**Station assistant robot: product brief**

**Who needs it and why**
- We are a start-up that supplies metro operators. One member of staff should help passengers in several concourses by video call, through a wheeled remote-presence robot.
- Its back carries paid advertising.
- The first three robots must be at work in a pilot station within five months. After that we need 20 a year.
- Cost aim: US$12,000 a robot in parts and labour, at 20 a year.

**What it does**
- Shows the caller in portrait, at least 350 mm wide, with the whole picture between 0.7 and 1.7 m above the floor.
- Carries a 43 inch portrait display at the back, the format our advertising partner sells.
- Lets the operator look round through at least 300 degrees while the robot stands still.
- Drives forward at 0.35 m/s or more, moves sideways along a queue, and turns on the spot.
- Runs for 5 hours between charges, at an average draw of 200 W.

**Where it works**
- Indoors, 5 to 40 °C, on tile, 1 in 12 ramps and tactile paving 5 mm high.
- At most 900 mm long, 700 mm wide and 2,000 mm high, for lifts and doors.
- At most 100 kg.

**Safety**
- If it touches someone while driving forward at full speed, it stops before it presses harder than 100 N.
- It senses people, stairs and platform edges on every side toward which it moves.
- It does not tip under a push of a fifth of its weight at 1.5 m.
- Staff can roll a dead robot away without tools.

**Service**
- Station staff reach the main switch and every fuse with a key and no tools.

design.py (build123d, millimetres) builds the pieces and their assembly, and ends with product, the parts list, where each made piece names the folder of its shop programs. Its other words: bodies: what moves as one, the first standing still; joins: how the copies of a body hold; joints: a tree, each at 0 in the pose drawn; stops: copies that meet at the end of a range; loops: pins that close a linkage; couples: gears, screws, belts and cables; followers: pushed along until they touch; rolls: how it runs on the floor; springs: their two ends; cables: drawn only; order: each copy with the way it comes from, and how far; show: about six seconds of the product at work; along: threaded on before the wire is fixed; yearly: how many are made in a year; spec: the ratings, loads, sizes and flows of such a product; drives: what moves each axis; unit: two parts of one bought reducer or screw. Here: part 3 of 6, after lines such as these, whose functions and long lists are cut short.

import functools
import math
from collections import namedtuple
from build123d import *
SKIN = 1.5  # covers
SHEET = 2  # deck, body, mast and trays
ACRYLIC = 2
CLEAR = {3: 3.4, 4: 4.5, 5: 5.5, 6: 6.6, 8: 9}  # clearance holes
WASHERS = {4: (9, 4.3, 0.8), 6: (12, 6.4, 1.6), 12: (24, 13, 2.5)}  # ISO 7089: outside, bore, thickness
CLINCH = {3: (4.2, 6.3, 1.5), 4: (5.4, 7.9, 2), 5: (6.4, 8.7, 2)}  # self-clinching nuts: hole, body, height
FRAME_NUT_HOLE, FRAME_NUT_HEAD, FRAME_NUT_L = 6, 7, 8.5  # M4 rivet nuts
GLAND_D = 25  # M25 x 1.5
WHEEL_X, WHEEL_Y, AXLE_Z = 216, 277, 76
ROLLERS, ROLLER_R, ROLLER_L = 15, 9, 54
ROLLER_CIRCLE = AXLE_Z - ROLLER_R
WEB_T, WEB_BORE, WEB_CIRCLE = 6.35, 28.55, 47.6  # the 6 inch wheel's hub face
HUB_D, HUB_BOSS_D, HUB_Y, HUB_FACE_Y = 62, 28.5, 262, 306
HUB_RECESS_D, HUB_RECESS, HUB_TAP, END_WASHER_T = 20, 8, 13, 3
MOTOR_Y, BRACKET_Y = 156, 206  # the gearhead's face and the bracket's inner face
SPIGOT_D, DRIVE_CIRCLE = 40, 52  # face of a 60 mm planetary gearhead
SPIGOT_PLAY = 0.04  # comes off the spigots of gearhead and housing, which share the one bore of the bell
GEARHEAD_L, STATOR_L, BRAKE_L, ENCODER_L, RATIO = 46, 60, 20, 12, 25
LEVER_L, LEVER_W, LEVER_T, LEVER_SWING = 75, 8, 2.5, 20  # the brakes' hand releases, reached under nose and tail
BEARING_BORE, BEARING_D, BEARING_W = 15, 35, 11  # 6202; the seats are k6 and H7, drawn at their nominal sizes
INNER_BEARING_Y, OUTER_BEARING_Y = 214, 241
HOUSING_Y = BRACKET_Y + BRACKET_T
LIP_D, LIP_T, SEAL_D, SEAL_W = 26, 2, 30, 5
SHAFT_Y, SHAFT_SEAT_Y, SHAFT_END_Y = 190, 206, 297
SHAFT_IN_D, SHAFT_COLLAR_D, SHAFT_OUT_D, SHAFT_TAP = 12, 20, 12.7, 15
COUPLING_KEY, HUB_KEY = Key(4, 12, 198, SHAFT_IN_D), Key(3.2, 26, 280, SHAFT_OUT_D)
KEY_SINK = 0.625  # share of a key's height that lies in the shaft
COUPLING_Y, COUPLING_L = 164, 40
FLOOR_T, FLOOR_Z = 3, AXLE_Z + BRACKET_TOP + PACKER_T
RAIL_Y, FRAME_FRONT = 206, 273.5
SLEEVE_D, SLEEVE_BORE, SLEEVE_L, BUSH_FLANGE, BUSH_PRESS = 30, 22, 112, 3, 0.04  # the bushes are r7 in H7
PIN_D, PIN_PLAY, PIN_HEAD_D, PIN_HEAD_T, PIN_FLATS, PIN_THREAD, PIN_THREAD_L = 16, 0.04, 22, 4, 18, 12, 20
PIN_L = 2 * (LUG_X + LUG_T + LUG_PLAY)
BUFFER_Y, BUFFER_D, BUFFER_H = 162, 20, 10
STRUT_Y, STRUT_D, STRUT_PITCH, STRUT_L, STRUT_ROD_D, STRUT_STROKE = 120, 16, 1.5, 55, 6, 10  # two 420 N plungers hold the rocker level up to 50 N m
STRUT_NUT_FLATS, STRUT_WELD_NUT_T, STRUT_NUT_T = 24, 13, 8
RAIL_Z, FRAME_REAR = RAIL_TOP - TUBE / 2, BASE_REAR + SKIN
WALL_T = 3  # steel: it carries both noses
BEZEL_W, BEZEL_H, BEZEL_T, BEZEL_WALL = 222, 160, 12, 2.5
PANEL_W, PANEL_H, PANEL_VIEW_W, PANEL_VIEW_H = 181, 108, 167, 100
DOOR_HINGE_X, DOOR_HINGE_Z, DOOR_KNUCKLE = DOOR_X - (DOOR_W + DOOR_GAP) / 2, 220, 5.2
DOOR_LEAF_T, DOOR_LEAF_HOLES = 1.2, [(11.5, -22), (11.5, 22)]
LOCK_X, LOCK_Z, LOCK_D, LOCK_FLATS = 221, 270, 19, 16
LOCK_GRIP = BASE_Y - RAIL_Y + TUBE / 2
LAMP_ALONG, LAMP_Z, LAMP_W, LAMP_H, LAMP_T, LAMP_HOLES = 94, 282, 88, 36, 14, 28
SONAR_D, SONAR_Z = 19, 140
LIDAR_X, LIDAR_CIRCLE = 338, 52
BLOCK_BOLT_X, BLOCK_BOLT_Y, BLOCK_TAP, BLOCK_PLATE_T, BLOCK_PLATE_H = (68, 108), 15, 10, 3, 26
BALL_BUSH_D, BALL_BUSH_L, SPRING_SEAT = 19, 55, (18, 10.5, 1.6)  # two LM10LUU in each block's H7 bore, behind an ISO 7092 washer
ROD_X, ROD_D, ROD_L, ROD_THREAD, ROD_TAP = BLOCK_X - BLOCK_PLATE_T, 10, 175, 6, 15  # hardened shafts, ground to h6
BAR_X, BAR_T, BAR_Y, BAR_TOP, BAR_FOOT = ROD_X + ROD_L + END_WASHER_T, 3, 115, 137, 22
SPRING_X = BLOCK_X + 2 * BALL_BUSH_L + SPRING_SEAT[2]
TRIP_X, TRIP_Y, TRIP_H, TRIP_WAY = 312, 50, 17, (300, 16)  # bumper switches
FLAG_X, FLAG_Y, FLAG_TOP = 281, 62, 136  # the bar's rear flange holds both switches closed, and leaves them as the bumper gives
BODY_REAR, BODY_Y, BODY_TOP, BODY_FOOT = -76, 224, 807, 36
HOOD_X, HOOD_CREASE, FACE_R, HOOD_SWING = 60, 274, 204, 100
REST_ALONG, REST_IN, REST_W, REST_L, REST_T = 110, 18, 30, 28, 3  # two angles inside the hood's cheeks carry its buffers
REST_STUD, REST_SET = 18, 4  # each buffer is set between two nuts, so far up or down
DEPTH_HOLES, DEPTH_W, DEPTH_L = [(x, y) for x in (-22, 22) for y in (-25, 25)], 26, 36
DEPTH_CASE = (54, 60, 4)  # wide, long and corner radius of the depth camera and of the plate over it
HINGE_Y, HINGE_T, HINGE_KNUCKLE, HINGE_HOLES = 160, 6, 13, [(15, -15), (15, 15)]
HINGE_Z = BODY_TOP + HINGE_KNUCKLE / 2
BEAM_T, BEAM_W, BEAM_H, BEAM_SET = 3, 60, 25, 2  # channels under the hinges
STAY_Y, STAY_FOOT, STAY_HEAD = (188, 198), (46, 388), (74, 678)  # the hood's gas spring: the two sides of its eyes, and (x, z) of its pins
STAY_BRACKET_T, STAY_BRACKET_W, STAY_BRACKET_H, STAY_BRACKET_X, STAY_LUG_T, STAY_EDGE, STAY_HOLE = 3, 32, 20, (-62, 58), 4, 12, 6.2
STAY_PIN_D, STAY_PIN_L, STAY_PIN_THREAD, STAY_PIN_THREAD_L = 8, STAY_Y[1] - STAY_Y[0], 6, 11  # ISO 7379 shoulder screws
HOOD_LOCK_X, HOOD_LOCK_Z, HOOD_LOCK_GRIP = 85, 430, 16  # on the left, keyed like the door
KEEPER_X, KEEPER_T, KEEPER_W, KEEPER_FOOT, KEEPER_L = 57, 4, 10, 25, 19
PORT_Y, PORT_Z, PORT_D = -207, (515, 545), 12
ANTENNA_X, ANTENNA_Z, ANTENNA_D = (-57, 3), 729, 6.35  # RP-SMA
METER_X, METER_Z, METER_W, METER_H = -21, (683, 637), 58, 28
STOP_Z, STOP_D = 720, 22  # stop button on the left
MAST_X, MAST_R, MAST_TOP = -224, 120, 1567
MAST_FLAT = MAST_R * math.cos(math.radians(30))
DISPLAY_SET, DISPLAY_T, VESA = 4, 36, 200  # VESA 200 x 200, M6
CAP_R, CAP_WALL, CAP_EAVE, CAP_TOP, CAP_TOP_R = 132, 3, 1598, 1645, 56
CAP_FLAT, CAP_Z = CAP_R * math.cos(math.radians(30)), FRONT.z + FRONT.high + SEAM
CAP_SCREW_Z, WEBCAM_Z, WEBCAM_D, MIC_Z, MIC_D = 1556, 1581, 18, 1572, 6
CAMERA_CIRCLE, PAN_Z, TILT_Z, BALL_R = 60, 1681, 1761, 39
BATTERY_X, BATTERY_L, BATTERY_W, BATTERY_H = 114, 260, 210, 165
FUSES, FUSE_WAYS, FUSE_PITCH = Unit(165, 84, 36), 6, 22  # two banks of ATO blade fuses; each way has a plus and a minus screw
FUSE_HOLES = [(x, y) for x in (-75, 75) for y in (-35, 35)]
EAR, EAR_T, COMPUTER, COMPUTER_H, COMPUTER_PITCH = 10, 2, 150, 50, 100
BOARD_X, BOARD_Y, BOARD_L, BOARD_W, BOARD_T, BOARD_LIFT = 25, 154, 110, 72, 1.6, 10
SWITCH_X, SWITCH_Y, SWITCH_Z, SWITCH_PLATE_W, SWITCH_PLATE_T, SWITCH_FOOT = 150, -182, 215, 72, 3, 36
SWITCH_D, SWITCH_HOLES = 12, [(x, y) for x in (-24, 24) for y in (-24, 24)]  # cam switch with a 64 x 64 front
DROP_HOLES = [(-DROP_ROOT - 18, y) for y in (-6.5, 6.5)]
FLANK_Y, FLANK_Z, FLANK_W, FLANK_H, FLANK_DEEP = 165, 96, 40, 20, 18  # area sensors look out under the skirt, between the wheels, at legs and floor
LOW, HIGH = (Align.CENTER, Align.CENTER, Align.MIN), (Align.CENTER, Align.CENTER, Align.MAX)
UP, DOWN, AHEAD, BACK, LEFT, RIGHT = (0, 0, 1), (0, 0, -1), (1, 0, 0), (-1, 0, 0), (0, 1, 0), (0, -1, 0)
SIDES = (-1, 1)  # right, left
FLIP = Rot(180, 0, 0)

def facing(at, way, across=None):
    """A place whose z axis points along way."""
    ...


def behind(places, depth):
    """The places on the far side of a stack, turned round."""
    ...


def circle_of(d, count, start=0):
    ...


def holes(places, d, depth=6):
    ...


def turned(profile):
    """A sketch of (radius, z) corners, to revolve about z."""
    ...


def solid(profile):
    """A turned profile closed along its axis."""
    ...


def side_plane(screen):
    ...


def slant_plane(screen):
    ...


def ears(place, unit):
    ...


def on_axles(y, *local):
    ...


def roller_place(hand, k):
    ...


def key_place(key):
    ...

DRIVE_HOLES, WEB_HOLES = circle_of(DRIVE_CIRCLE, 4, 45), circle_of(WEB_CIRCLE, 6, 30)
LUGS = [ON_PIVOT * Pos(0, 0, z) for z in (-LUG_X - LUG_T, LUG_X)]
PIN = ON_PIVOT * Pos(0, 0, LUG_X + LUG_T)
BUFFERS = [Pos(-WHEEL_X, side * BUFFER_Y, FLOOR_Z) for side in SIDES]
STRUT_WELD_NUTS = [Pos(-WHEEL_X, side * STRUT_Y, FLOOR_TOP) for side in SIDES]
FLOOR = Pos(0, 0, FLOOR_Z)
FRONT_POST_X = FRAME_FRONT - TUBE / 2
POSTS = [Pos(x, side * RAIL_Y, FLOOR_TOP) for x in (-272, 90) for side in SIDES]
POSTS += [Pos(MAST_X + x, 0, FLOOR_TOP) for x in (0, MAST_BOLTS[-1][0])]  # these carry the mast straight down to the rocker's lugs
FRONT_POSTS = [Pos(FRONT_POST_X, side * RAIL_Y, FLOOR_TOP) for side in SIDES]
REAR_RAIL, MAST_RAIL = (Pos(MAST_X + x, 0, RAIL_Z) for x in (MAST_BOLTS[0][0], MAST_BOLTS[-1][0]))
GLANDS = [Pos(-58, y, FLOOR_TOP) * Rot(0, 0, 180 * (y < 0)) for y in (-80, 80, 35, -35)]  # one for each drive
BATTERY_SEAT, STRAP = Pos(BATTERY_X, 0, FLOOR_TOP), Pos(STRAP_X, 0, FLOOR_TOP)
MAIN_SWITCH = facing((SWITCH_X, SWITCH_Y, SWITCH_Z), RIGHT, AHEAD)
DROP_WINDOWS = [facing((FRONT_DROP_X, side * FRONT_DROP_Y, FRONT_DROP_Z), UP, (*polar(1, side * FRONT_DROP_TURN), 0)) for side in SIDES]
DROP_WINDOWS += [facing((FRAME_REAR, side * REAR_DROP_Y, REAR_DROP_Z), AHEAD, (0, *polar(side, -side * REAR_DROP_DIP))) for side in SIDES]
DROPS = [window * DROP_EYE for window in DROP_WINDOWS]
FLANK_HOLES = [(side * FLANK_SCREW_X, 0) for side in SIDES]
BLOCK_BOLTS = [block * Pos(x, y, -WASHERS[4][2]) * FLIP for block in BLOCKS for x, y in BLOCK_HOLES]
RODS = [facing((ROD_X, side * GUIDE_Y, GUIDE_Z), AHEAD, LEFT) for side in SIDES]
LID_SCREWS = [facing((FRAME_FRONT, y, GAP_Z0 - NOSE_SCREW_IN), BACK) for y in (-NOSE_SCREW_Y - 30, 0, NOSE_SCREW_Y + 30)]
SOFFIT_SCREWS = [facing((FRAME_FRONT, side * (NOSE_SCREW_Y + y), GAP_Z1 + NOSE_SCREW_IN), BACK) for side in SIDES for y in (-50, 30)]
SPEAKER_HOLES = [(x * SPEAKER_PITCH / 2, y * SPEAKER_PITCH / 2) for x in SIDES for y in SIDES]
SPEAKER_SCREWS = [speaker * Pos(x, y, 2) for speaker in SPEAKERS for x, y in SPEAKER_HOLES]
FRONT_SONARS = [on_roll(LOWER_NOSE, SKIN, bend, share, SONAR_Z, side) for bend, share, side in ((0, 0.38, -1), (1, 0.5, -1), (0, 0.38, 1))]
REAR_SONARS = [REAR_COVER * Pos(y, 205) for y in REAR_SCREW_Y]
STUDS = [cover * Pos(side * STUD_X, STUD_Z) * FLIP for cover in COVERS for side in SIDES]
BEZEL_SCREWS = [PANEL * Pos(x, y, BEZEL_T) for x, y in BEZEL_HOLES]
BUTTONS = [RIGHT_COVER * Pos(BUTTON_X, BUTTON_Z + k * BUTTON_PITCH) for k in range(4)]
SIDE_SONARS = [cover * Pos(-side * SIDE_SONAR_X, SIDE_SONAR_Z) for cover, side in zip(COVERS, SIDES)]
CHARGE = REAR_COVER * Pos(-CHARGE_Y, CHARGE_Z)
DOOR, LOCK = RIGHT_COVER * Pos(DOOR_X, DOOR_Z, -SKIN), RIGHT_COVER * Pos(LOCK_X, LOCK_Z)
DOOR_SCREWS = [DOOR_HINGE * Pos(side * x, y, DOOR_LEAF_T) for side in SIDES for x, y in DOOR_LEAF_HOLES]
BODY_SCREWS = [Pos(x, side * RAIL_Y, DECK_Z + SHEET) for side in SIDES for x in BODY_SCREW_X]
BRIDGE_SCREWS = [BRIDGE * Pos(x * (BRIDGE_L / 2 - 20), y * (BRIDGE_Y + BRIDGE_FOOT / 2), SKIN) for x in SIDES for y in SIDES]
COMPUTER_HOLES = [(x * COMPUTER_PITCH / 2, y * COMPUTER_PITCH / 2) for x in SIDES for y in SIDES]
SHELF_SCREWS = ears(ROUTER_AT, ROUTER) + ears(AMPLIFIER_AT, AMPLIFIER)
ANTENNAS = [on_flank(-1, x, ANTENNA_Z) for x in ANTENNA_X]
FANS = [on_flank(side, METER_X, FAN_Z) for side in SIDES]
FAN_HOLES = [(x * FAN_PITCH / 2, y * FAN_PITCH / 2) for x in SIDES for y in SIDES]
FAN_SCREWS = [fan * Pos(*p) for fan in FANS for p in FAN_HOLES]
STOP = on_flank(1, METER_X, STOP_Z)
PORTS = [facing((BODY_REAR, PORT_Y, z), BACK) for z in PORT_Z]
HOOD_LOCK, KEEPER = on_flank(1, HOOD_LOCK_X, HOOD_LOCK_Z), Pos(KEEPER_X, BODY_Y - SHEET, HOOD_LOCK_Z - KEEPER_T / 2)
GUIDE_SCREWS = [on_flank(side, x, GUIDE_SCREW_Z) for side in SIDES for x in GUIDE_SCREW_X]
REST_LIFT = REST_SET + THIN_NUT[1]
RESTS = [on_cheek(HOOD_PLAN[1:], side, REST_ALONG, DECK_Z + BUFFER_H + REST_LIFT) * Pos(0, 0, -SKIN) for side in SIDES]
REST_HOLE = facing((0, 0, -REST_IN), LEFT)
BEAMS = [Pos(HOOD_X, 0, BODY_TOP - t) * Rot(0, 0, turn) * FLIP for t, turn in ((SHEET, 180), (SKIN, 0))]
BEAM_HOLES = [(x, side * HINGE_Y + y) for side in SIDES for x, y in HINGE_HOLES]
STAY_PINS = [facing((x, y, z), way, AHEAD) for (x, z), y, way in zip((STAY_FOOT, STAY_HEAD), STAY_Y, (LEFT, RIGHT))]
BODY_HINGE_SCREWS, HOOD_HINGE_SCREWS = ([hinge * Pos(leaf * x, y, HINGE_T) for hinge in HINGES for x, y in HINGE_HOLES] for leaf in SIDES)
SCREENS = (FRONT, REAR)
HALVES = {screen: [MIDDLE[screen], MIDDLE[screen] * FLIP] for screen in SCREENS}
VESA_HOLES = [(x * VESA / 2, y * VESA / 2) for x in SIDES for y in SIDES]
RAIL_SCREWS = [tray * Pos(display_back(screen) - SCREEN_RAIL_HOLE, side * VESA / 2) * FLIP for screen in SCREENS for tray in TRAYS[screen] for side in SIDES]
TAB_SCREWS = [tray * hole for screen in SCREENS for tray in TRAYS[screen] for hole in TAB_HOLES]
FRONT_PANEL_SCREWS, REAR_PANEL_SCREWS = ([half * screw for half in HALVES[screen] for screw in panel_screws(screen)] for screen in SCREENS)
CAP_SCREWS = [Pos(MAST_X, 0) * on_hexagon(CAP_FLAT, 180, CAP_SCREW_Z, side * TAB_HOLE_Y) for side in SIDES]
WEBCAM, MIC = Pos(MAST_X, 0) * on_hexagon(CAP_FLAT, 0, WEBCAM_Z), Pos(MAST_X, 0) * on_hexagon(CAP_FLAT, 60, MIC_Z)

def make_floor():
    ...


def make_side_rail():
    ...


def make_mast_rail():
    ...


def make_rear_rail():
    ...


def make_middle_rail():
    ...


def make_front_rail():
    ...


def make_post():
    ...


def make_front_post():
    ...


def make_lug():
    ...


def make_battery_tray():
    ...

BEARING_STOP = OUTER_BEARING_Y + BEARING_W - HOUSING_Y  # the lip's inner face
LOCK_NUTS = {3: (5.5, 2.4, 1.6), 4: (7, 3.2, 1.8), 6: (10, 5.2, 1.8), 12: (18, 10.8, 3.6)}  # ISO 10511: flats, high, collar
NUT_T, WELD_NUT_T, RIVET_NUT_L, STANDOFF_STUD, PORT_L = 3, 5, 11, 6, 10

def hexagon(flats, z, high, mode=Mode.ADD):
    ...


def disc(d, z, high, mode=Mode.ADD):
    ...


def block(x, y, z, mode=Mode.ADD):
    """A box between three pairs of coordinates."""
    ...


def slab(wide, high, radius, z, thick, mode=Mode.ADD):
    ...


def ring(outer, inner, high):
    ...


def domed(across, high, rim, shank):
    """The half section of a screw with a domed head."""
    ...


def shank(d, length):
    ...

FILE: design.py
@functools.cache
def tapping_screw():
    with BuildPart() as screw:
        revolve(domed(5.5, 2.4, 1.2, [(0, -9.5), (0.3, -9.5), (1.45, -7.2), (1.45, 0)]), Axis.Z)
        block((-1.3, 1.3), (-0.3, 0.3), (1.2, 3), Mode.SUBTRACT)
        block((-0.3, 0.3), (-1.3, 1.3), (1.2, 3), Mode.SUBTRACT)
    return screw.part


def set_screw(d, length):
    with BuildPart() as screw:
        revolve(turned([*shank(d, length), (0, 0)]), Axis.Z)
        hexagon(d / 2, 0, -d / 2, Mode.SUBTRACT)
    return screw.part


@functools.cache
def nut(d, flats, high, collar=0):
    with BuildPart() as part:
        hexagon(flats, 0, high)
        if collar:
            disc(0.9 * flats, high, collar)
        Hole(d / 2)
    return part.part


def lock_nut(d):
    return nut(d, *LOCK_NUTS[d])


def panel_nut(d):
    return nut(d, round(d + 3.5), NUT_T)


@functools.cache
def clinch_nut(d):
    hole, body, high = CLINCH[d]
    with BuildPart() as part:
        disc(body, 0, high)
        disc(hole, 0, -0.9)
        Hole(d / 2)
    return part.part


def stud(d, length):
    with BuildPart() as part:
        revolve(turned([(0, 0), (d / 2, 0), (d / 2, length - 0.5), (d / 2 - 0.5, length), (0, length)]), Axis.Z)
    return part.part


def shoulder_screw(d, length, thread, thread_l, across, high):
    shoulder, r, end = d / 2 - 0.01, thread / 2, length + thread_l
    with BuildPart() as screw:
        revolve(turned(solid([(across / 2 - 0.5, -high), (across / 2, 0.5 - high), (across / 2, 0), (shoulder, 0), (shoulder, length), (r, length), (r, end - 0.7), (r - 0.7, end)])), Axis.Z)
        hexagon(d / 2, -high, 0.6 * high, Mode.SUBTRACT)
    return screw.part


def frame_nut():
    r, head = FRAME_NUT_HOLE / 2, FRAME_NUT_HEAD / 2
    with BuildPart() as part:
        revolve(turned([(2, 0), (head, 0), (r, r - head), (r, -FRAME_NUT_L), (2, -FRAME_NUT_L)]), Axis.Z)
    return part.part


GLAND_THREAD, GLAND_H, GLAND_NUT_T = 9, 30, 6
GLAND_WAYS = {(0, 3): 6, (3, -4): 3, (-3, -4): 3}  # motor, brake and encoder leads


def gland():
    with BuildPart() as part:
        disc(GLAND_D, 0, -GLAND_THREAD)
        hexagon(30, 0, 7)
        disc(26, 7, GLAND_H - 7)
        fillet(part.edges().group_by(Axis.Z)[-1], 4)
        hexagon(30, 12, 11)
        disc(17, -GLAND_THREAD, GLAND_THREAD + 18, Mode.SUBTRACT)
        for point, d in GLAND_WAYS.items():
            holes([point], d + 0.2, GLAND_H)
    return part.part


TIE_SEAT, TIE_T, TIE_W = 4, 1.2, 3.6


def cable_tie(bore):
    """A self-adhesive mount, and a tie drawn closed round leads that run along x."""
    with BuildPart() as tie:
        slab(19, 19, 2, 0, TIE_SEAT - 1)
        with Locations(facing((0, 0, TIE_SEAT + bore / 2), AHEAD)):
            Cylinder(bore / 2 + TIE_T, TIE_W)
            Cylinder(bore / 2, TIE_W, mode=Mode.SUBTRACT)
        block((-TIE_W / 2, TIE_W / 2), (-3, 3), (0, TIE_SEAT - 0.5))
    return tie.part


def rivet_nut(d, hole, length):
    with BuildPart() as part:
        disc(hole + 4, 0, SKIN)
        disc(hole, 0, -length)
        Hole(d / 2)
    return part.part


def standoff():
    with BuildPart() as part:
        hexagon(5.5, 0, BOARD_LIFT)
        disc(3, 0, -STANDOFF_STUD)
        disc(3, BOARD_LIFT, -STANDOFF_STUD, Mode.SUBTRACT)
    return part.part


def grommet(hole, t):
    bore, rim = 0.39 * hole, hole / 2 + 2.5
    with BuildPart() as part:
        revolve(turned([(bore, 2), (rim - 1, 2), (rim, 0), (hole / 2, 0), (hole / 2, -t), (rim - 1.3, -t), (hole / 2 - 0.5, -t - 2), (bore, -t - 2)]), Axis.Z)
    return part.part


def circlip(outer, inner, t, gap):
    with BuildPart() as clip:
        add(ring(outer, inner, t))
        block((0, outer), (-gap / 2, gap / 2), (0, t), Mode.SUBTRACT)
    return clip.part


def parallel_key(key):
    with BuildPart() as part:
        with BuildSketch():
            SlotOverall(key.length, key.width)
        extrude(amount=key.width)
    return part.part


def lip_seal():
    lip, rim = SHAFT_COLLAR_D / 2, SEAL_D / 2
    with BuildPart() as seal:
        revolve(turned([(rim, 0), (rim, SEAL_W), (lip + 0.5, SEAL_W), (lip, 1.5), (lip + 1.2, 0.5), (lip + 1.6, SEAL_W - 1.2), (rim - 1.2, SEAL_W - 1.2), (rim - 1.2, 0)]), Axis.Z)
    return seal.part


def flanged_bush():
    with BuildPart() as bush:
        disc(28, 0, BUSH_FLANGE)
        disc(SLEEVE_BORE + BUSH_PRESS, 0, BUSH_FLANGE - PIN_D)
        Hole(PIN_D / 2)
    return bush.part


def ball_bush():
    with BuildPart() as bush:
        disc(BALL_BUSH_D, 0, BALL_BUSH_L)
        chamfer(bush.edges().filter_by(GeomType.CIRCLE), 0.4)
        holes([(0, 0, 0), (0, 0, BALL_BUSH_L)], 15.4, 0.6)  # the seals lie inside the sleeve's ends
        Hole(ROD_D / 2 + 0.02)
    return bush.part


def guide_rod():
    with BuildPart() as rod:
        disc(ROD_D, 0, ROD_L)
        chamfer(rod.edges().filter_by(GeomType.CIRCLE), 0.5)
        holes([(0, 0, 0), (0, 0, ROD_L)], ROD_THREAD, ROD_TAP)
    return rod.part


def thick_washer():
    return ring(17, 6.4, END_WASHER_T)


def rubber_buffer(stud_l):
    with BuildPart() as buffer:
        disc(BUFFER_D, 0, -BUFFER_H)
        disc(6, 0, stud_l)
    return buffer.part


STRUT_ROD_L = 3 * STRUT_STROKE


def strut_body():
    with BuildPart() as body:
        disc(STRUT_D, STRUT_STROKE, STRUT_L)
        chamfer(body.edges().filter_by(GeomType.CIRCLE), 1)
        disc(STRUT_ROD_D + 0.1, 0, STRUT_ROD_L + STRUT_STROKE, Mode.SUBTRACT)
        hexagon(8, STRUT_STROKE + STRUT_L, -6, Mode.SUBTRACT)
    return body.part


def strut_rod():
    with BuildPart() as rod:
        disc(STRUT_ROD_D, 0, STRUT_ROD_L)
        fillet(rod.edges().group_by(Axis.Z)[0], 2)
    return rod.part


def port_cap():
    with BuildPart() as cap:
        disc(16, 0, 12)
        fillet(cap.edges().group_by(Axis.Z)[-1], 3)
        disc(PORT_D, 0, -PORT_L)
    return cap.part


def rubber_foot():
    with BuildPart() as foot:
        revolve(turned([(0, 0), (6, 0), (5, -6), (0, -6)]), Axis.Z)
    return foot.part


# ================================================================ bought wheels and drives
RIM_Z, RIM_T, RIM_R, AXLE_D, TAB_T = 24, 2, 57, 4, 2
JAW_D, JAW_HUB_L, JAW_L, SET_SCREW_L = 30, 14, 12, 6
GEARHEAD_D, MOTOR_W, BRAKE_D, ENCODER_D, ROTOR_SHAFT_D = 60, 57, 50, 42, 8
STATOR_Z = -GEARHEAD_L - STATOR_L
BRAKE_Z = STATOR_Z - BRAKE_L
ENCODER_Z = BRAKE_Z - ENCODER_L
LEVER_Z, LEVER_RING_D, LEVER_BORE = STATOR_Z - 4, 46, 38
MOTOR_PLUGS = ((MOTOR_W / 2 + 8, STATOR_Z + 24), (BRAKE_D / 2 + 6, BRAKE_Z + 10), (ENCODER_D / 2 + 6, ENCODER_Z + 6))  # motor, brake, encoder: (x, z)


def mecanum_wheel(hand):
    """Web, two cones and two toothed rim plates, whose bent tabs carry the rollers' axles."""
    web, end, top = WEB_T / 2, ROLLER_L / 2 + 0.5, RIM_Z + RIM_T
    with BuildPart() as tooth:
        with BuildSketch(Plane.XY.offset(RIM_Z)):
            Polygon((52, -2 * hand), (64, 8 * hand), (72, 12.5 * hand), (72, 16 * hand), (52, 16 * hand), align=None)
        extrude(amount=RIM_T, dir=UP)
        tab = roller_place(hand, 0) * Pos(0, 0, end)
        with BuildSketch(tab):
            Circle(5.2)
            Polygon((5, 0), (5, -7.5 * hand), (-13, -7.5 * hand), (-5, 0), align=None)
        extrude(amount=TAB_T, dir=Plane(tab).z_dir)
        with BuildSketch(tab * Pos(0, 0, TAB_T)):
            RegularPolygon(3.5, 6, major_radius=False)
        extrude(amount=4)
    half = [(WEB_BORE / 2, web), (HUB_D / 2 + 2, web), (41, top), (RIM_R, top), (RIM_R, RIM_Z), (43, RIM_Z)]
    with BuildPart() as wheel:
        revolve(turned([*half, (37, 0), *((r, -z) for r, z in reversed(half))]), Axis.Z)
        holes(WEB_HOLES, 5.1)
        add([Rot(0, 0, 360 * k / ROLLERS) * side * tooth.part for k in range(ROLLERS) for side in (Pos(), FLIP)])
        with Locations(*(roller_place(hand, k) for k in range(ROLLERS))):
            Cylinder(AXLE_D / 2, 2 * end + TAB_T)
    return wheel.part


def roller():
    end, bore = ROLLER_L / 2, AXLE_D / 2 + 0.05
    tip = AXLE_Z - math.hypot(ROLLER_CIRCLE, end * math.sin(math.radians(45)))
    with BuildPart() as part:
        with BuildSketch(Plane.XZ):
            with BuildLine():
                ThreePointArc((tip, -end), (ROLLER_R, 0), (tip, end))
                Polyline((tip, end), (bore, end), (bore, -end), (tip, -end))
            make_face()
        revolve(axis=Axis.Z)
    return part.part


def sectors(angles, inner, z, high):
    """Jaws or legs, 30 degrees wide."""
    with BuildSketch(Plane.XY.offset(z)) as sketch:
        for angle in angles:
            Polygon((0, 0), *((JAW_D * math.cos(a), JAW_D * math.sin(a)) for a in (math.radians(angle - 15), math.radians(angle + 15))), align=None)
        Circle(JAW_D / 2, mode=Mode.INTERSECT)
        Circle(inner / 2, mode=Mode.SUBTRACT)
    extrude(sketch.sketch, amount=high, dir=UP)


KEY_TOP = SHAFT_IN_D / 2 + (1 - KEY_SINK) * COUPLING_KEY.width


def coupling_hub():
    with BuildPart() as hub:
        add(ring(JAW_D, SHAFT_IN_D, JAW_HUB_L))
        sectors((30, 150, 270), 15, JAW_HUB_L, JAW_L - 1)
        block((0, KEY_TOP + 0.2), (-COUPLING_KEY.width / 2, COUPLING_KEY.width / 2), (0, JAW_HUB_L), Mode.SUBTRACT)
        holes([facing((JAW_D / 2, 0, JAW_HUB_L / 2), AHEAD)], 4, JAW_D / 2 - KEY_TOP)
    return hub.part


def coupling_spider():
    with BuildPart() as spider:
        add(ring(14.6, 8, JAW_L))
        sectors(range(0, 360, 60), 14, 0, JAW_L)
    return spider.part


def gearhead():
    with BuildPart() as case:
        disc(GEARHEAD_D, 0, -GEARHEAD_L)
        disc(SPIGOT_D - SPIGOT_PLAY, 0, 3)
        disc(48, -14, 18 - GEARHEAD_L, Mode.SUBTRACT)
        disc(17.1, 3, -17, Mode.SUBTRACT)
        Hole(ROTOR_SHAFT_D / 2 + 0.05)
        holes(DRIVE_HOLES, 5, 10)
    return case.part


def gearhead_output():
    end = COUPLING_Y + JAW_HUB_L - MOTOR_Y
    with BuildPart() as output:
        disc(46, -14.1, -16)
        disc(17, -14.1, 18)
        disc(SHAFT_IN_D, 0, end)
        add(Pos(0, 0, end - JAW_HUB_L / 2) * key_place(COUPLING_KEY) * parallel_key(COUPLING_KEY))
    return output.part


def socket_at(x, z, wide, high):
    block((10 + ROTOR_SHAFT_D, x), (-high / 2, high / 2), (z - wide / 2, z + wide / 2))


def stator():
    with BuildPart() as motor:
        block((-MOTOR_W / 2, MOTOR_W / 2), (-MOTOR_W / 2, MOTOR_W / 2), (STATOR_Z, -GEARHEAD_L))
        chamfer(motor.edges().filter_by(Axis.Z), 6)
        socket_at(*MOTOR_PLUGS[0], 20, 12)
        disc(29, STATOR_Z + 6, STATOR_L - 12, Mode.SUBTRACT)
        Hole(ROTOR_SHAFT_D / 2 + 0.05)
    return motor.part


def rotor():
    """Sun gear's stub, magnets, brake disc and encoder magnet on one shaft."""
    with BuildPart() as part:
        disc(ROTOR_SHAFT_D, -30.3, ENCODER_Z + 34.3)
        disc(14, -30.3, -11.6)
        disc(28, STATOR_Z + 6.1, STATOR_L - 12.2)
        disc(34, STATOR_Z - 4, -3)
        disc(20, ENCODER_Z + 4, 3)
    return part.part


def brake():
    with BuildPart() as part:
        disc(BRAKE_D, BRAKE_Z, BRAKE_L)
        socket_at(*MOTOR_PLUGS[1], 10, 8)
        disc(35, STATOR_Z - 3.8, -3.4, Mode.SUBTRACT)
        Hole(ROTOR_SHAFT_D / 2 + 0.5)
        with BuildSketch(Plane.XY.offset(LEVER_Z - 0.1)):  # the lever's race and window
            Circle(LEVER_RING_D / 2 + 0.05)
            for turn in (-LEVER_SWING / 2, 0, LEVER_SWING / 2):
                Rectangle(BRAKE_D, LEVER_W, rotation=turn, align=(Align.MAX, Align.CENTER))
            Circle(LEVER_BORE / 2 - 0.05, mode=Mode.SUBTRACT)
        extrude(amount=LEVER_T + 0.2, mode=Mode.SUBTRACT)
    return part.part


def brake_lever():
    """A cam ring that lifts the brake's armature, and rests in a notch at each end of its swing."""
    with BuildPart() as lever:
        with BuildSketch(Plane.XY.offset(LEVER_Z).rotated((0, 0, -LEVER_SWING / 2))):
            Circle(LEVER_RING_D / 2)
            Rectangle(LEVER_L - LEVER_W, LEVER_W, align=(Align.MAX, Align.CENTER))
            with Locations((LEVER_W - LEVER_L, 0)):
                Circle(LEVER_W)
            Circle(LEVER_BORE / 2, mode=Mode.SUBTRACT)
        extrude(amount=LEVER_T)
    return lever.part


def encoder():
    with BuildPart() as cap:
        disc(ENCODER_D, ENCODER_Z, ENCODER_L)
        socket_at(*MOTOR_PLUGS[2], 9, 14)
        disc(ENCODER_D - 8, ENCODER_Z + 2, ENCODER_L, Mode.SUBTRACT)
    return cap.part


# ================================================================ bought electrics and fittings
PLUG_H = 8  # a terminal block's height on its unit
LEDGE_H, LEDGE_L, POLE_D = 12, 20, 10  # the ledges of fuses and battery guard, and the M5 terminals on them
FUSE_POLE_X, FUSE_POLE_Y, FUSE_SCREW_Y = 75, 14, 35
BATTERY_PLUG, BATTERY_GRIP_X = (-112, -70, BATTERY_H + 2), 75
BUTTON_L, CHARGE_L, SONAR_L, DROP_L, WEBCAM_L, MIC_L, STOP_L, METER_L, SMA_L = 30, 24, 14, 13, 20, 9, 47, 16, 10
SWITCH_BODY, SWITCH_DEEP, SWITCH_FRONT_T, SWITCH_SWING = 58, 60, 6, 180
STOP_COLLAR, STOP_NECK, STOP_RISE, STOP_TRAVEL = 11, 13, 39, 5
FAN_W, FAN_T, SPEAKER_W, SPEAKER_L = 50, 10, 40, 18
TRIP_REAR, TRIP_FRONT, PLUNGER_D = -10, 24, 6
TRIP_TRAVEL, TRIP_PRESSED = 6.5, 3  # at rest it is pressed so far; it opens when it has come out by half of that
LIDAR_D, LIDAR_BASE, LIDAR_HEAD = 72, 18, 22
DEPTH_BODY, DISPLAY_PLUG = 18, (150, -200, -8)
ANTENNA_STUB, ANTENNA_WHIP = 32, 165
CAM_L, CAM_T, CAM_SQUARE = 35, 2, 8


def cased_unit(unit, fins=0):
    """A case with two ears and a terminal block on each long edge of its top."""
    x, y = unit.length / 2, unit.width / 2
    with BuildPart() as case:
        slab(unit.length, unit.width, 2, 0, unit.height)
        slab(unit.length + 2 * EAR, min(unit.width - 4, 30), 3, 0, EAR_T)
        holes(ears(Pos(), unit), CLEAR[4])
        for side in SIDES:
            block((4 - x, x - 4), (side * (y - 10), side * (y - 1)), (unit.height, unit.height + PLUG_H))
        for k in range(fins):
            at = 6 * (k - (fins - 1) / 2)
            block((2 - x, x - 2), (at - 1, at + 1), (unit.height, unit.height + 6))
    return case.part


def ledged_unit(unit):
    """A case with two ears and a terminal on a ledge at each end."""
    with BuildPart() as case:
        slab(unit.length - 4, unit.width, 2, 0, LEDGE_H)
        slab(unit.length - 2 * LEDGE_L, unit.width, 2, 0, unit.height)
        slab(unit.length + 2 * EAR, unit.width - 4, 3, 0, EAR_T)
        holes(ears(Pos(), unit), CLEAR[4])
        with GridLocations(unit.length - LEDGE_L, 0, 2, 1):
            Cylinder(POLE_D / 2, LEDGE_H + PLUG_H, align=LOW)
    return case.part


def fuse_block():
    """A bank of fuses on each side, fed from the +x end; the negative bar is fed from the other."""
    with BuildPart() as case:
        slab(FUSES.length, FUSES.width, 6, 0, EAR_T)
        slab(FUSE_WAYS * FUSE_PITCH, FUSES.width, 2, 0, LEDGE_H)
        slab(FUSES.length, 2 * (FUSE_POLE_Y + POLE_D), 2, 0, LEDGE_H)
        holes(FUSE_HOLES, CLEAR[4])
        with GridLocations(FUSE_PITCH, 2 * FUSE_POLE_Y, FUSE_WAYS, 2):
            Box(9, 23, LEDGE_H + PLUG_H, align=LOW)
            Box(5, 19, FUSES.height, align=LOW)
        with GridLocations(FUSE_PITCH / 2, 2 * FUSE_SCREW_Y, 2 * FUSE_WAYS, 2):
            Cylinder(4, LEDGE_H + 4, align=LOW)
        with Locations((-FUSE_POLE_X, 0), *((FUSE_POLE_X, side * FUSE_POLE_Y) for side in SIDES)):
            Cylinder(POLE_D / 2, LEDGE_H + PLUG_H, align=LOW)
    return case.part


def battery():
    x, y, z = BATTERY_PLUG
    with BuildPart() as pack:
        slab(BATTERY_L, BATTERY_W, 8, 0, BATTERY_H)
        chamfer(pack.edges().group_by(Axis.Z)[0] + pack.edges().group_by(Axis.Z)[-1], 2)
        block((x - 8, x + 8), (y - 18, y + 18), (0, z))
        with Locations(*((side * BATTERY_GRIP_X, 0, BATTERY_H) for side in SIDES)):  # two sunk handles
            Box(56, 110, 32, align=HIGH, mode=Mode.SUBTRACT)
            Box(14, 110, 8, align=HIGH)
    return pack.part


def computer():
    with BuildPart() as case:
        slab(COMPUTER, COMPUTER, 5, 0, COMPUTER_H)
        with Locations((0, 0, COMPUTER_H)), GridLocations(0, 10, 1, 13):
            Box(COMPUTER, 6, 10, align=HIGH, mode=Mode.SUBTRACT)
        block((-COMPUTER / 2 - 4, 0), (-66, 66), (10, 30))  # its sockets
        holes(COMPUTER_HOLES, 4, 8)
    return case.part


def touch_panel():
    with BuildPart() as panel:
        Box(PANEL_W, PANEL_H, BEZEL_T - BEZEL_WALL, align=LOW)
        Box(34, 18, 12, align=HIGH)
    return panel.part


def barrel_fitting(d, length, head_d, head_t, eye_d, eye):
    """A chamfered head on a barrel, with a raised (+) or sunk (-) eye."""
    with BuildPart() as fitting:
        revolve(turned([(0, -length), (d / 2 - 0.5, -length), (d / 2, 0.5 - length), (d / 2, 0), (head_d / 2, 0), (head_d / 2, head_t / 2), (head_d / 2 - head_t / 2, head_t),
                        (eye_d / 2, head_t), (eye_d / 2 - 0.5, head_t + eye), (0, head_t + eye)]), Axis.Z)
    return fitting.part


def barbs(y, wide, t):
    """Two spring catches at +-y, behind a panel of thickness t."""
    with BuildSketch(Plane.YZ) as sketch:
        Polygon((y - 1, -t - 0.1), (y + 0.6, -t - 0.1), (y - 0.2, -t - 6), (y - 1, -t - 6), align=None)
        mirror(about=Plane.YZ)
    extrude(sketch.sketch, amount=wide / 2, both=True)


def sonar():
    with BuildPart() as sensor:
        add(barrel_fitting(SONAR_D, SONAR_L, 23, 2, 15, -0.5))
        barbs(SONAR_D / 2, 3, SKIN)
    return sensor.part


def ranger():
    with BuildPart() as sensor:
        slab(28, 44, 4, 0, 4)
        disc(7, 0, -5)
        holes([(side * 6, -8, 4) for side in SIDES], 7, 1)
    return sensor.part


def flank_sensor():
    with BuildPart() as sensor:
        slab(FLANK_W, FLANK_H, 3, 0, FLANK_DEEP)
        holes([(side * 6, 0, FLANK_DEEP) for side in SIDES], 9, 0.5)
        holes(FLANK_HOLES, 3, 6)
    return sensor.part


METER_GLASS = (42, 22)


def meter_case():
    with BuildPart() as case:
        slab(61, 33, 2, 0, 2.5)
        Box(METER_W, METER_H, METER_L, align=HIGH)
        barbs(METER_H / 2, 10, SHEET)
        slab(*METER_GLASS, 1, 0.5, 1, Mode.SUBTRACT)
        slab(METER_GLASS[0] - 2, METER_GLASS[1] - 2, 1, 0.5, 2, Mode.SUBTRACT)
    return case.part


def pane(wide, high, z, thick=1):
    with BuildPart() as glass:
        slab(wide, high, 1, z, thick)
    return glass.part


def fan():
    with BuildPart() as part:
        slab(FAN_W, FAN_W, 4, 0, FAN_T)
        Hole(FAN_W / 2 - 1.5)
        disc(22, 1, FAN_T - 1)
        with Locations((0, 0, FAN_T)), PolarLocations(0, 2, 45, 180):
            Box(FAN_W - 1, 3, 1.5, align=HIGH)
        add([Pos(0, 0, FAN_T - 1.5) * ring(d, d - 3, 1.5) for d in (31, 40)])  # finger guard
        with Locations(*(Rot(0, 0, 360 * k / 7) * Pos(16, 0, 4.5) * Rot(30, 0, 0) for k in range(7))):
            Box(12, 10, 0.8)
        holes(FAN_HOLES, 4.3, FAN_T)
    return part.part


def speaker():
    with BuildPart() as part:
        slab(SPEAKER_W, SPEAKER_W, 3, 0, 2)
        revolve(turned([(0, 0), (18, 0), (15, -8), (15, -SPEAKER_L), (0, -SPEAKER_L)]), Axis.Z)
        revolve(turned([(0, 2), (17, 2), (6, -5), (0, -3)]), Axis.Z, mode=Mode.SUBTRACT)
        holes(SPEAKER_HOLES, 3.2)
    return part.part


LAMP_WINDOW = (LAMP_W - 10, LAMP_H - 12, LAMP_T - 5)  # wide, high, floor


def lamp_case():
    wide, high, floor = LAMP_WINDOW
    with BuildPart() as case:
        slab(LAMP_W, LAMP_H, 8, 0, LAMP_T)
        fillet(case.edges().group_by(Axis.Z)[-1], 2)
        slab(wide, high, 5, floor, LAMP_T - floor - 1, Mode.SUBTRACT)
        slab(wide - 2, high - 2, 4, floor, LAMP_T, Mode.SUBTRACT)
        disc(7, 0, -5)
        holes([(side * LAMP_HOLES, 0) for side in SIDES], 4, 8)
    return case.part


def lamp_reflector():
    wide, high, floor = LAMP_WINDOW
    with BuildPart() as reflector:
        slab(wide, high, 5, floor, LAMP_T - floor - 1)
        with Locations((0, 0, floor + 1)), GridLocations(wide / 3 - 1, 0, 3, 1):
            Cone(4, high / 2 - 1.5, LAMP_T - floor - 2, align=LOW, mode=Mode.SUBTRACT)
            Cylinder(2.5, 2, align=LOW)
    return reflector.part


def antenna():
    with BuildPart() as part:
        disc(ANTENNA_D, 0, -SMA_L)
        disc(10, 0, ANTENNA_STUB)
        with Locations(facing((0, -6, ANTENNA_STUB), LEFT)):
            Cylinder(6, 30, align=LOW)
            Cone(5.8, 3.5, ANTENNA_WHIP + 6, align=LOW)
    return part.part


def stop_body():
    with BuildPart() as body:
        disc(29.5, 0, STOP_COLLAR)
        disc(STOP_D, 0, -STOP_NECK)
        disc(18.1, STOP_COLLAR, -1 - STOP_TRAVEL, Mode.SUBTRACT)
    return body.part


def stop_mushroom():
    with BuildPart() as head:
        disc(40, STOP_RISE, -19)
        fillet(head.edges().group_by(Axis.Z)[-1], 9)
        disc(18, STOP_COLLAR - 1, 12)
    return head.part


def stop_contacts():
    with BuildPart() as contacts:
        slab(29.5, 29.5, 2, -STOP_NECK, -6)
        block((-10, 10), (-19, 19), (-STOP_NECK - 6, -STOP_L))
    return contacts.part


def switch_body():
    with BuildPart() as body:
        slab(SWITCH_BODY, SWITCH_BODY, 4, -SWITCH_PLATE_T, -SWITCH_DEEP)
        disc(8, -SWITCH_PLATE_T, -6, Mode.SUBTRACT)
        holes([(*p, -SWITCH_PLATE_T) for p in SWITCH_HOLES], 4, 12)
    return body.part


def switch_front():
    with BuildPart() as front:
        slab(64, 64, 3, 0, SWITCH_FRONT_T)
        Hole(4)
        holes(SWITCH_HOLES, 4.2, SWITCH_FRONT_T)
    return front.part


def switch_knob():
    with BuildPart() as knob:
        disc(7.9, SWITCH_FRONT_T + 0.1, -14)
        disc(38, SWITCH_FRONT_T + 0.1, 3)
        slab(10, 44, 4, SWITCH_FRONT_T + 3, 23)
    return knob.part


def trip_case():
    with BuildPart() as case:
        block((TRIP_REAR, TRIP_FRONT), (-12, 12), (-TRIP_H, 0))
        holes([(0, side * 8) for side in SIDES], 3.2, TRIP_H)
        holes([facing((TRIP_FRONT, 0, -TRIP_H / 2), AHEAD)], PLUNGER_D, 10 + TRIP_TRAVEL)
    return case.part


def trip_plunger():
    with BuildPart() as plunger:
        with Locations(facing((TRIP_FRONT - 10 - TRIP_PRESSED, 0, -TRIP_H / 2), AHEAD)):
            Cylinder(PLUNGER_D / 2 - 0.05, TRIP_X - FLAG_X - TRIP_FRONT + 10 + TRIP_PRESSED, align=LOW)
        fillet(plunger.edges().group_by(Axis.X)[-1], 2)
    return plunger.part


def lidar_base():
    with BuildPart() as base:
        disc(LIDAR_D, 0, LIDAR_BASE)
        block((-LIDAR_D / 2 - 5, 0), (-8, 8), (7, 17))
        disc(20, LIDAR_BASE, -6, Mode.SUBTRACT)
        holes(circle_of(LIDAR_CIRCLE, 3), 3, 7)
    return base.part


def lidar_head():
    with BuildPart() as head:
        disc(LIDAR_D - 4, LIDAR_BASE + 0.5, LIDAR_HEAD)
        fillet(head.edges().group_by(Axis.Z)[-1], 5)
        disc(19.9, LIDAR_BASE + 0.5, -6.4)
        holes([facing((LIDAR_D / 2 - 2, side * 12, LIDAR_BASE + 9), AHEAD) for side in SIDES], 10, 7)
    return head.part


def depth_sensor():
    with BuildPart() as sensor:
        slab(*DEPTH_CASE, -SKIN, -DEPTH_BODY)
        slab(DEPTH_W, DEPTH_L, 2, -SKIN, SKIN + ACRYLIC + 1)
        holes([(0, side * 8, ACRYLIC + 1) for side in SIDES], 11, 1)
        holes([(*p, -SKIN) for p in DEPTH_HOLES], 3, 7)
    return sensor.part


def microphone():
    with BuildPart() as mic:
        revolve(turned([(0, -MIC_L), (MIC_D / 2, -MIC_L), (MIC_D / 2, 0), (6, 0), (6, 8), (4.5, 10), (4.5, 40), (7, 42), (7, 76), (4, 80), (0, 80)]), Axis.Z)
    return mic.part


def display_case(screen):
    with BuildPart() as case:
        slab(*screen.display, 3, DISPLAY_T - 12, 12)
        slab(340, 480, 12, 0, DISPLAY_T - 12)
        slab(*(size + 3 for size in screen.view), 1, DISPLAY_T - 1, 1, Mode.SUBTRACT)
        with Locations(DISPLAY_PLUG):
            Box(16, 50, -DISPLAY_PLUG[2], align=LOW)
        holes(VESA_HOLES, 6, 12)
    return case.part


def camera_base():
    with BuildPart() as base:
        revolve(turned([(0, 0), (43, 0), (42, 20), (47, 23), (47, PAN_Z - CAP_TOP), (15, PAN_Z - CAP_TOP), (15, 26), (0, 26)]), Axis.Z)
        holes(circle_of(CAMERA_CIRCLE, 3), 4, 10)
    return base.part


EAR_Y, EAR_D, EAR_THICK, EAR_COVER_D, TRUNNION_D = 31, 52, 9, 42, 10
YOKE_EYE_D, YOKE_EYE_Z = 10, 1702  # its light sensor


def camera_yoke():
    """About the tilt axis: a tapered drum that rises at the back into two round ears."""
    foot = PAN_Z + 0.5 - TILT_Z
    with BuildPart() as yoke:
        with BuildSketch(Plane.XZ):
            with BuildLine():
                Polyline((37, 10), (0, 10), (0, foot), (46, foot))
                ThreePointArc((46, foot), (43.5, foot + 35), (37, 10))
            make_face()
        revolve(axis=Axis.Z)
        with BuildSketch(Plane.XZ):
            Polygon((-50, foot), (50, foot), (50, -44), (14, -38), (0, 0), (-24, 8), (-50, -60), align=None)
        extrude(amount=50, both=True, mode=Mode.INTERSECT)
        with BuildPart(mode=Mode.PRIVATE) as ear:
            disc(EAR_D, EAR_Y, EAR_THICK)
            fillet(ear.edges().group_by(Axis.Z)[-1], 3)
            with BuildSketch(Plane.XY.offset(EAR_Y + EAR_THICK)):  # the seam round its cover
                Circle(EAR_COVER_D / 2 + 0.5)
                Circle(EAR_COVER_D / 2 - 0.5, mode=Mode.SUBTRACT)
            extrude(amount=-0.8, mode=Mode.SUBTRACT)
        add([Rot(side * 90, 0, 0) * ear.part for side in SIDES])
        add(ball(BALL_R + 0.8, EAR_Y), mode=Mode.SUBTRACT)
        Cylinder(TRUNNION_D / 2, 2 * EAR_Y + 10, rotation=(90, 0, 0), mode=Mode.SUBTRACT)
        holes([facing((45, 0, YOKE_EYE_Z - TILT_Z), AHEAD)], YOKE_EYE_D, 3)
        disc(29.9, foot, -10.4)
    return yoke.part


def ball(radius, half):
    """A sphere with two flats, square to y."""
    with BuildPart() as part:
        Sphere(radius, rotation=(90, 0, 180))
        Box(3 * radius, 2 * half, 3 * radius, mode=Mode.INTERSECT)
    return part.part


def camera_ball():
    with BuildPart() as head:
        add(ball(BALL_R, EAR_Y - 0.3))
        Cylinder(TRUNNION_D / 2 - 0.05, 2 * EAR_Y + 9.8, rotation=(90, 0, 0))
        front = facing((BALL_R, 0, 0), AHEAD)
        holes([front], 34, 5)
        holes([front], 16, 8)
        holes([front * Pos(*p) for p in circle_of(25, 6)], 4, 6)
    return head.part


def hinge_leaf(side, length, width, t, knuckle, points, d, sink=0):
    """The fixed (-1) leaf has the outer knuckles and the pin, the moving (+1) leaf the middle one."""
    r, middle, axis = knuckle / 2, length / 3, facing((0, 0, knuckle / 2), LEFT)
    spans = [(-middle / 2 + 0.1, middle / 2 - 0.1)] if side > 0 else [(-length / 2, -middle / 2), (middle / 2, length / 2)]
    with BuildPart() as leaf:
        block((side * (r + 0.2), side * width / 2), (-length / 2, length / 2), (0, t))
        fillet(leaf.edges().filter_by(Axis.Z).group_by(Axis.X)[-1 if side > 0 else 0], 2)
        for a, b in spans:
            block((0, side * width / 4), (a, b), (0, t))
            with Locations(axis * Pos(0, 0, a)):
                Cylinder(r, b - a, align=LOW)
        with Locations(axis):
            Cylinder(r / 2 + 0.03 * side, middle + 1, mode=Mode.SUBTRACT if side > 0 else Mode.ADD)
        with Locations(*((side * x, y, t) for x, y in points)):
            Hole(d / 2)
            if sink:
                Cone(0, sink / 2, sink / 2, align=HIGH, mode=Mode.SUBTRACT)
    return leaf.part


def hood_leaf(side):
    return hinge_leaf(side, 50, 50, HINGE_T, HINGE_KNUCKLE, HINGE_HOLES, 5.3, 11.2)


def door_leaf(side):
    return hinge_leaf(side, 60, 40, DOOR_LEAF_T, DOOR_KNUCKLE, DOOR_LEAF_HOLES, 3.2)


def stay_head(angle):
    """Where the stay's upper pin is, with the hood so far open."""
    return Vector(HOOD_X, HINGE_Z) + (Vector(*STAY_HEAD) - Vector(HOOD_X, HINGE_Z)).rotate(Axis.Z, angle)


STAY_SHUT, STAY_OPEN = ((stay_head(angle) - Vector(*STAY_FOOT)).length for angle in (0, HOOD_SWING))
STAY_STROKE = STAY_OPEN - STAY_SHUT
STAY_TUBE_D, STAY_TUBE_L, STAY_ROD_D, STAY_END, STAY_GUIDE = 18, 242, 8, 20, 30  # 485 long, 200 stroke
STAY_MOUTH, STAY_MIDDLE = STAY_SHUT - STAY_END - STAY_TUBE_L, STAY_PIN_L / 2


def stay_round(d, x0, x1, mode=Mode.ADD):
    with Locations(facing((x0, 0, STAY_MIDDLE), AHEAD)):
        Cylinder(d / 2, x1 - x0, align=LOW, mode=mode)


def stay_eye(x):
    with Locations((x, 0, STAY_MIDDLE)):
        Cylinder(8, STAY_PIN_L - 0.2)
        Hole(STAY_PIN_D / 2 + 0.05)


def stay_sleeve():
    """The gas spring's tube, from the upper pin down; x runs up from the lower pin."""
    with BuildPart() as sleeve:
        stay_round(STAY_TUBE_D, STAY_MOUTH, STAY_SHUT - STAY_END)
        stay_round(STAY_ROD_D, STAY_SHUT - STAY_END, STAY_SHUT)
        stay_round(STAY_TUBE_D - 3, STAY_MOUTH + STAY_GUIDE, STAY_SHUT - STAY_END - 3, Mode.SUBTRACT)
        stay_round(STAY_ROD_D + 0.1, STAY_MOUTH, STAY_MOUTH + STAY_GUIDE, Mode.SUBTRACT)
        stay_eye(STAY_SHUT)
    return sleeve.part


def stay_bar():
    """Its rod, whose piston stops on the tube's guide."""
    piston = STAY_MOUTH + STAY_GUIDE + STAY_STROKE
    with BuildPart() as bar:
        stay_round(STAY_ROD_D, 0, piston)
        stay_round(STAY_TUBE_D - 3.1, piston, piston + 8)
        stay_eye(0)
    return bar.part


PLUG_HOLE = 16  # hole in the panel
PLUG_HEAD = 20  # head diameter
PLUG_TALL = 1.5  # head height above the panel
PLUG_CROWN = 0.3  # how much of that is domed
PLUG_DEEP = 9  # depth behind the panel's front
PLUG_PANEL_MIN = 0.8  # thinnest panel
PLUG_PANEL_MAX = 3.2  # thickest panel
PLUG_WALL = 1.14  # finger thickness
PLUG_FINGERS = 6  # fingers

def make_plug_plug():
    ball = (PLUG_HEAD ** 2 / 4 + PLUG_CROWN ** 2) / (2 * PLUG_CROWN)
    shank, barb = PLUG_HOLE / 2 - 0.05, PLUG_HOLE / 2 + 0.2 + PLUG_HOLE * 0.01
    with BuildPart() as plug:
        with Locations((0, 0, PLUG_TALL / 2)):
            Cylinder(PLUG_HEAD / 2, PLUG_TALL)
        with Locations((0, 0, PLUG_TALL - ball)):
            Sphere(ball, mode=Mode.INTERSECT)  # the head's crown
        with Locations((0, 0, -PLUG_DEEP / 2)):
            Cylinder(shank - 0.5, PLUG_DEEP)
        with Locations((0, 0, -PLUG_PANEL_MIN / 4)):
            Cylinder(shank, PLUG_PANEL_MIN / 2)
        with Locations((0, 0, -(PLUG_PANEL_MIN / 2 + PLUG_PANEL_MAX + 0.6) / 2)):
            Cone(barb, shank, PLUG_PANEL_MAX + 0.6 - PLUG_PANEL_MIN / 2)  # long ramp: wedges behind thin and thick panels
        with Locations((0, 0, -(PLUG_PANEL_MAX + 0.6 + PLUG_DEEP) / 2)):
            Cone(shank - 0.5, barb, PLUG_DEEP - PLUG_PANEL_MAX - 0.6)
        with Locations((0, 0, -PLUG_DEEP / 2)):
            Cylinder(shank - PLUG_WALL, PLUG_DEEP, mode=Mode.SUBTRACT)
        with Locations((0, 0, -PLUG_DEEP / 2 - 0.4)):
            with PolarLocations(PLUG_HOLE / 2, PLUG_FINGERS):
                Box(PLUG_HOLE * 0.5, 0.8 + PLUG_HOLE * 0.06, PLUG_DEEP - 0.8, mode=Mode.SUBTRACT)  # slots between the fingers
    return plug.part


def weld_nut():
    with BuildPart() as part:
        Box(10, 10, WELD_NUT_T, align=LOW)
        Hole(STAY_PIN_THREAD / 2)
    return part.part


def lock_barrel(grip):
    with BuildPart() as barrel:
        disc(LOCK_D, 0, 0.2 - grip)
        Box(LOCK_D, LOCK_FLATS, grip, align=HIGH, mode=Mode.INTERSECT)
        revolve(turned([(0, 0), (11.5, 0), (11.5, 1), (10, 2.5), (0, 2.5)]), Axis.Z)
        Hole(6.5)
        disc(15, 2.5, -1.5, Mode.SUBTRACT)
    return barrel.part


def lock_plug(grip):
    with BuildPart() as plug:
        disc(12.9, 1, -1 - grip)
        disc(14.9, 1, 1.6)
        block((-CAM_SQUARE / 2, CAM_SQUARE / 2), (-CAM_SQUARE / 2, CAM_SQUARE / 2), (-grip, 0.2 - grip - CAM_T))
        block((-1, 1), (-4, 4), (-12, 3), Mode.SUBTRACT)  # key slot
        disc(4, -grip - CAM_T, 9, Mode.SUBTRACT)
    return plug.part


def lock_cam():
    with BuildPart() as cam:
        with BuildSketch(Plane.XY.offset(-LOCK_GRIP)):
            with Locations((CAM_L / 2 - 4, 0)):
                RectangleRounded(CAM_L + 8, 16, 4)
            Rectangle(CAM_SQUARE + 0.1, CAM_SQUARE + 0.1, mode=Mode.SUBTRACT)
        extrude(amount=-CAM_T)
    return cam.part


def hook_cam():
    """Its notch opens downward and takes the keeper's tip with 1 mm to spare."""
    hook = HOOD_LOCK_X - KEEPER_X + KEEPER_W + 1
    with BuildPart() as cam:
        with BuildSketch(Plane.XY.offset(-HOOD_LOCK_GRIP)):
            with Locations((hook / 2, 0)):
                RectangleRounded(hook + 18, 24, 4)
            with Locations((hook, KEEPER_T / 2 + 0.3)):
                Rectangle(KEEPER_W + 5, 24, align=(Align.MAX, Align.MAX), mode=Mode.SUBTRACT)
            Rectangle(CAM_SQUARE + 0.1, CAM_SQUARE + 0.1, mode=Mode.SUBTRACT)
        extrude(amount=-CAM_T)
    return cam.part


# ================================================================ places of the bought parts
def moved(places, z):
    return [place * Pos(0, 0, z) for place in places]


def placed(piece, places):
    return [place * piece for place in places]


MOTORS = on_axles(MOTOR_Y)
COUPLING_HUBS = on_axles(COUPLING_Y, Pos(), Pos(0, 0, COUPLING_L) * FLIP)
SET_SCREWS = [hub * facing((KEY_TOP + SET_SCREW_L, 0, JAW_HUB_L / 2), AHEAD) for hub in COUPLING_HUBS]
SPIDERS, HOUSINGS, SHAFTS, HUBS = (on_axles(y) for y in (COUPLING_Y + JAW_HUB_L, HOUSING_Y, SHAFT_Y, HUB_Y))
SPACERS, SEALS = on_axles(INNER_BEARING_Y + BEARING_W), on_axles(HOUSING_Y + BEARING_STOP + LIP_T)
BORE_CLIPS, SHAFT_CLIPS = on_axles(INNER_BEARING_Y - 1.5), on_axles(INNER_BEARING_Y - 1)
COUPLING_KEYS, HUB_KEYS = (on_axles(key.y, key_place(key)) for key in (COUPLING_KEY, HUB_KEY))
END_WASHERS = on_axles(HUB_FACE_Y - HUB_RECESS)
END_SCREWS = moved(END_WASHERS, END_WASHER_T)
PIN_WASHER = behind([PIN], PIN_L)
PIN_NUT = moved(PIN_WASHER, WASHERS[PIN_THREAD][2])
STRUT_NUTS = moved(STRUT_WELD_NUTS, STRUT_WELD_NUT_T)
BALL_BUSHES = [rod * Pos(0, 0, BLOCK_PLATE_T + k * BALL_BUSH_L) for rod in RODS for k in range(2)]
SPRINGS = moved(RODS, SPRING_X - ROD_X)
SPRING_SEATS = behind(SPRINGS, 0)
ROD_WASHERS = behind(RODS, 0) + moved(RODS, BAR_X + BAR_T - ROD_X) + behind(RODS, ROD_X - BAR_X)  # on the rods' rear ends, ahead of the bar and behind it
ROD_SCREWS = moved(ROD_WASHERS[:4], END_WASHER_T)
HOOD_BUFFERS = [rest * REST_HOLE * Pos(0, 0, -REST_LIFT) for rest in RESTS]
REST_NUTS = moved(HOOD_BUFFERS, REST_SET) + moved(HOOD_BUFFERS, REST_LIFT + REST_T)
STUD_NUTS = moved(STUDS, SKIN + FLOOR_T)
LID_NUTS, SOFFIT_NUTS = behind(LID_SCREWS, WALL_T + SHEET), behind(SOFFIT_SCREWS, WALL_T + SHEET)
BEZEL_NUTS, DOOR_NUTS = behind(BEZEL_SCREWS, BEZEL_T + SKIN), behind(DOOR_SCREWS, DOOR_LEAF_T + SKIN)
BRIDGE_NUTS, SHELF_NUTS = behind(BRIDGE_SCREWS, SKIN + SHEET), behind(SHELF_SCREWS, EAR_T + SKIN)
HINGE_SCREWS = BODY_HINGE_SCREWS + HOOD_HINGE_SCREWS
HINGE_NUTS = [beam * Pos(x, y, BEAM_T) for beam in BEAMS for x, y in BEAM_HOLES]
STAY_LINE = Vector(STAY_HEAD[0] - STAY_FOOT[0], 0, STAY_HEAD[1] - STAY_FOOT[1]).normalized()
STAY = facing((STAY_FOOT[0], STAY_Y[1], STAY_FOOT[1]), RIGHT, STAY_LINE)
STAY_SCREWS, STAY_WASHER = behind(STAY_PINS, -STAY_PIN_L), behind(STAY_PINS[1:], 0)
WELD_NUT, STAY_NUT = behind(STAY_PINS[:1], STAY_BRACKET_T), moved(STAY_WASHER, WASHERS[STAY_PIN_THREAD][2] + STAY_LUG_T)
FOOT_SCREWS = BODY_SCREWS[:2] + moved(BODY_SCREWS[2:], STAY_BRACKET_T)
BUFFER_NUTS, GLAND_NUTS = moved(BUFFERS, FLOOR_T), behind(GLANDS, FLOOR_T)
BLOCK_WASHERS = moved(BLOCK_BOLTS, -WASHERS[4][2])
DROP_BRACKET_NUTS = [window * Pos(x, y, SHEET) for window in DROP_WINDOWS for x, y in DROP_HOLES]
SWITCH_SCREWS = [MAIN_SWITCH * Pos(*p, SWITCH_FRONT_T) for p in SWITCH_HOLES]
SPEAKER_NUTS, GUIDE_NUTS, FAN_NUTS = behind(SPEAKER_SCREWS, 2 + WALL_T), behind(GUIDE_SCREWS, 2 * SHEET), behind(FAN_SCREWS, SHEET + FAN_T)
MAST_TIE_D, HOOD_TIE_D, HOOD_LEAD_Y = 15, 4.2, 41.4
MAST_TIES = [facing((MAST_X + MAST_FLAT - SHEET, y, z), BACK, UP) for y, z in ((0, 1480), (0, 1050), (0, 620), (-30, 620))]
HOOD_TIES = [facing((BODY_REAR + SHEET, HOOD_LEAD_Y, 540), AHEAD, UP), facing((168, HOOD_LEAD_Y, BODY_TOP - SKIN), DOWN, AHEAD)]
TAB_NUTS, RAIL_NUTS = behind(TAB_SCREWS, 2 * SHEET), behind(RAIL_SCREWS, 2 * SHEET)
CAP_NUTS = behind(CAP_SCREWS, CAP_FLAT - MAST_FLAT + SHEET)
BUTTON_NUTS, CHARGE_NUT, BARREL_NUTS = (behind(places, SKIN) for places in (BUTTONS, [CHARGE], [LOCK, HOOD_LOCK]))
ANTENNA_NUTS, STOP_NUT, PORT_NUTS, FAN_PLACES = (behind(places, SHEET) for places in (ANTENNAS, [STOP], PORTS, FANS))
WEBCAM_NUT, MIC_NUT, DROP_NUTS = behind([WEBCAM], CAP_WALL), behind([MIC], CAP_WALL), behind(DROPS, SHEET)
CAM_WASHERS = behind([LOCK], LOCK_GRIP + CAM_T) + behind([HOOD_LOCK], HOOD_LOCK_GRIP + CAM_T)
CAM_SCREWS = moved(CAM_WASHERS, 1)
SONARS, CORNER_SONARS = [FRONT_SONARS[1], *REAR_SONARS, *SIDE_SONARS], FRONT_SONARS[::2]
SIDE_PANELS, SLANT_PANELS = ({screen: [half * plane(screen).location for half in HALVES[screen]] for screen in SCREENS} for plane in (side_plane, slant_plane))
PANEL_SCREWS = FRONT_PANEL_SCREWS + REAR_PANEL_SCREWS
BATTERY = BATTERY_SEAT * Pos(0, 0, SKIN)
TILT = Pos(MAST_X, 0, TILT_Z)

if __name__ == "__main__":
    assembly = Compound(children=[
        FLOOR * make_floor(),  # Floor-1
        *placed(make_post(), POSTS),  # Post
        *placed(make_front_post(), FRONT_POSTS),  # Front post
        *placed(make_side_rail(), [Pos(0, side * RAIL_Y, RAIL_Z) for side in SIDES]),  # Side rail
        REAR_RAIL * make_rear_rail(),  # Rear rail-1
        MAST_RAIL * make_mast_rail(),  # Mast rail-1
        Pos(MAST_X, 0, RAIL_Z) * make_middle_rail(),  # Middle rail-1
        Pos(FRONT_POST_X, 0, RAIL_Z) * make_front_rail(),  # Front rail-1
        *placed(make_lug(), LUGS),  # Rocker lug
        BATTERY_SEAT * make_battery_tray(),  # Battery tray-1
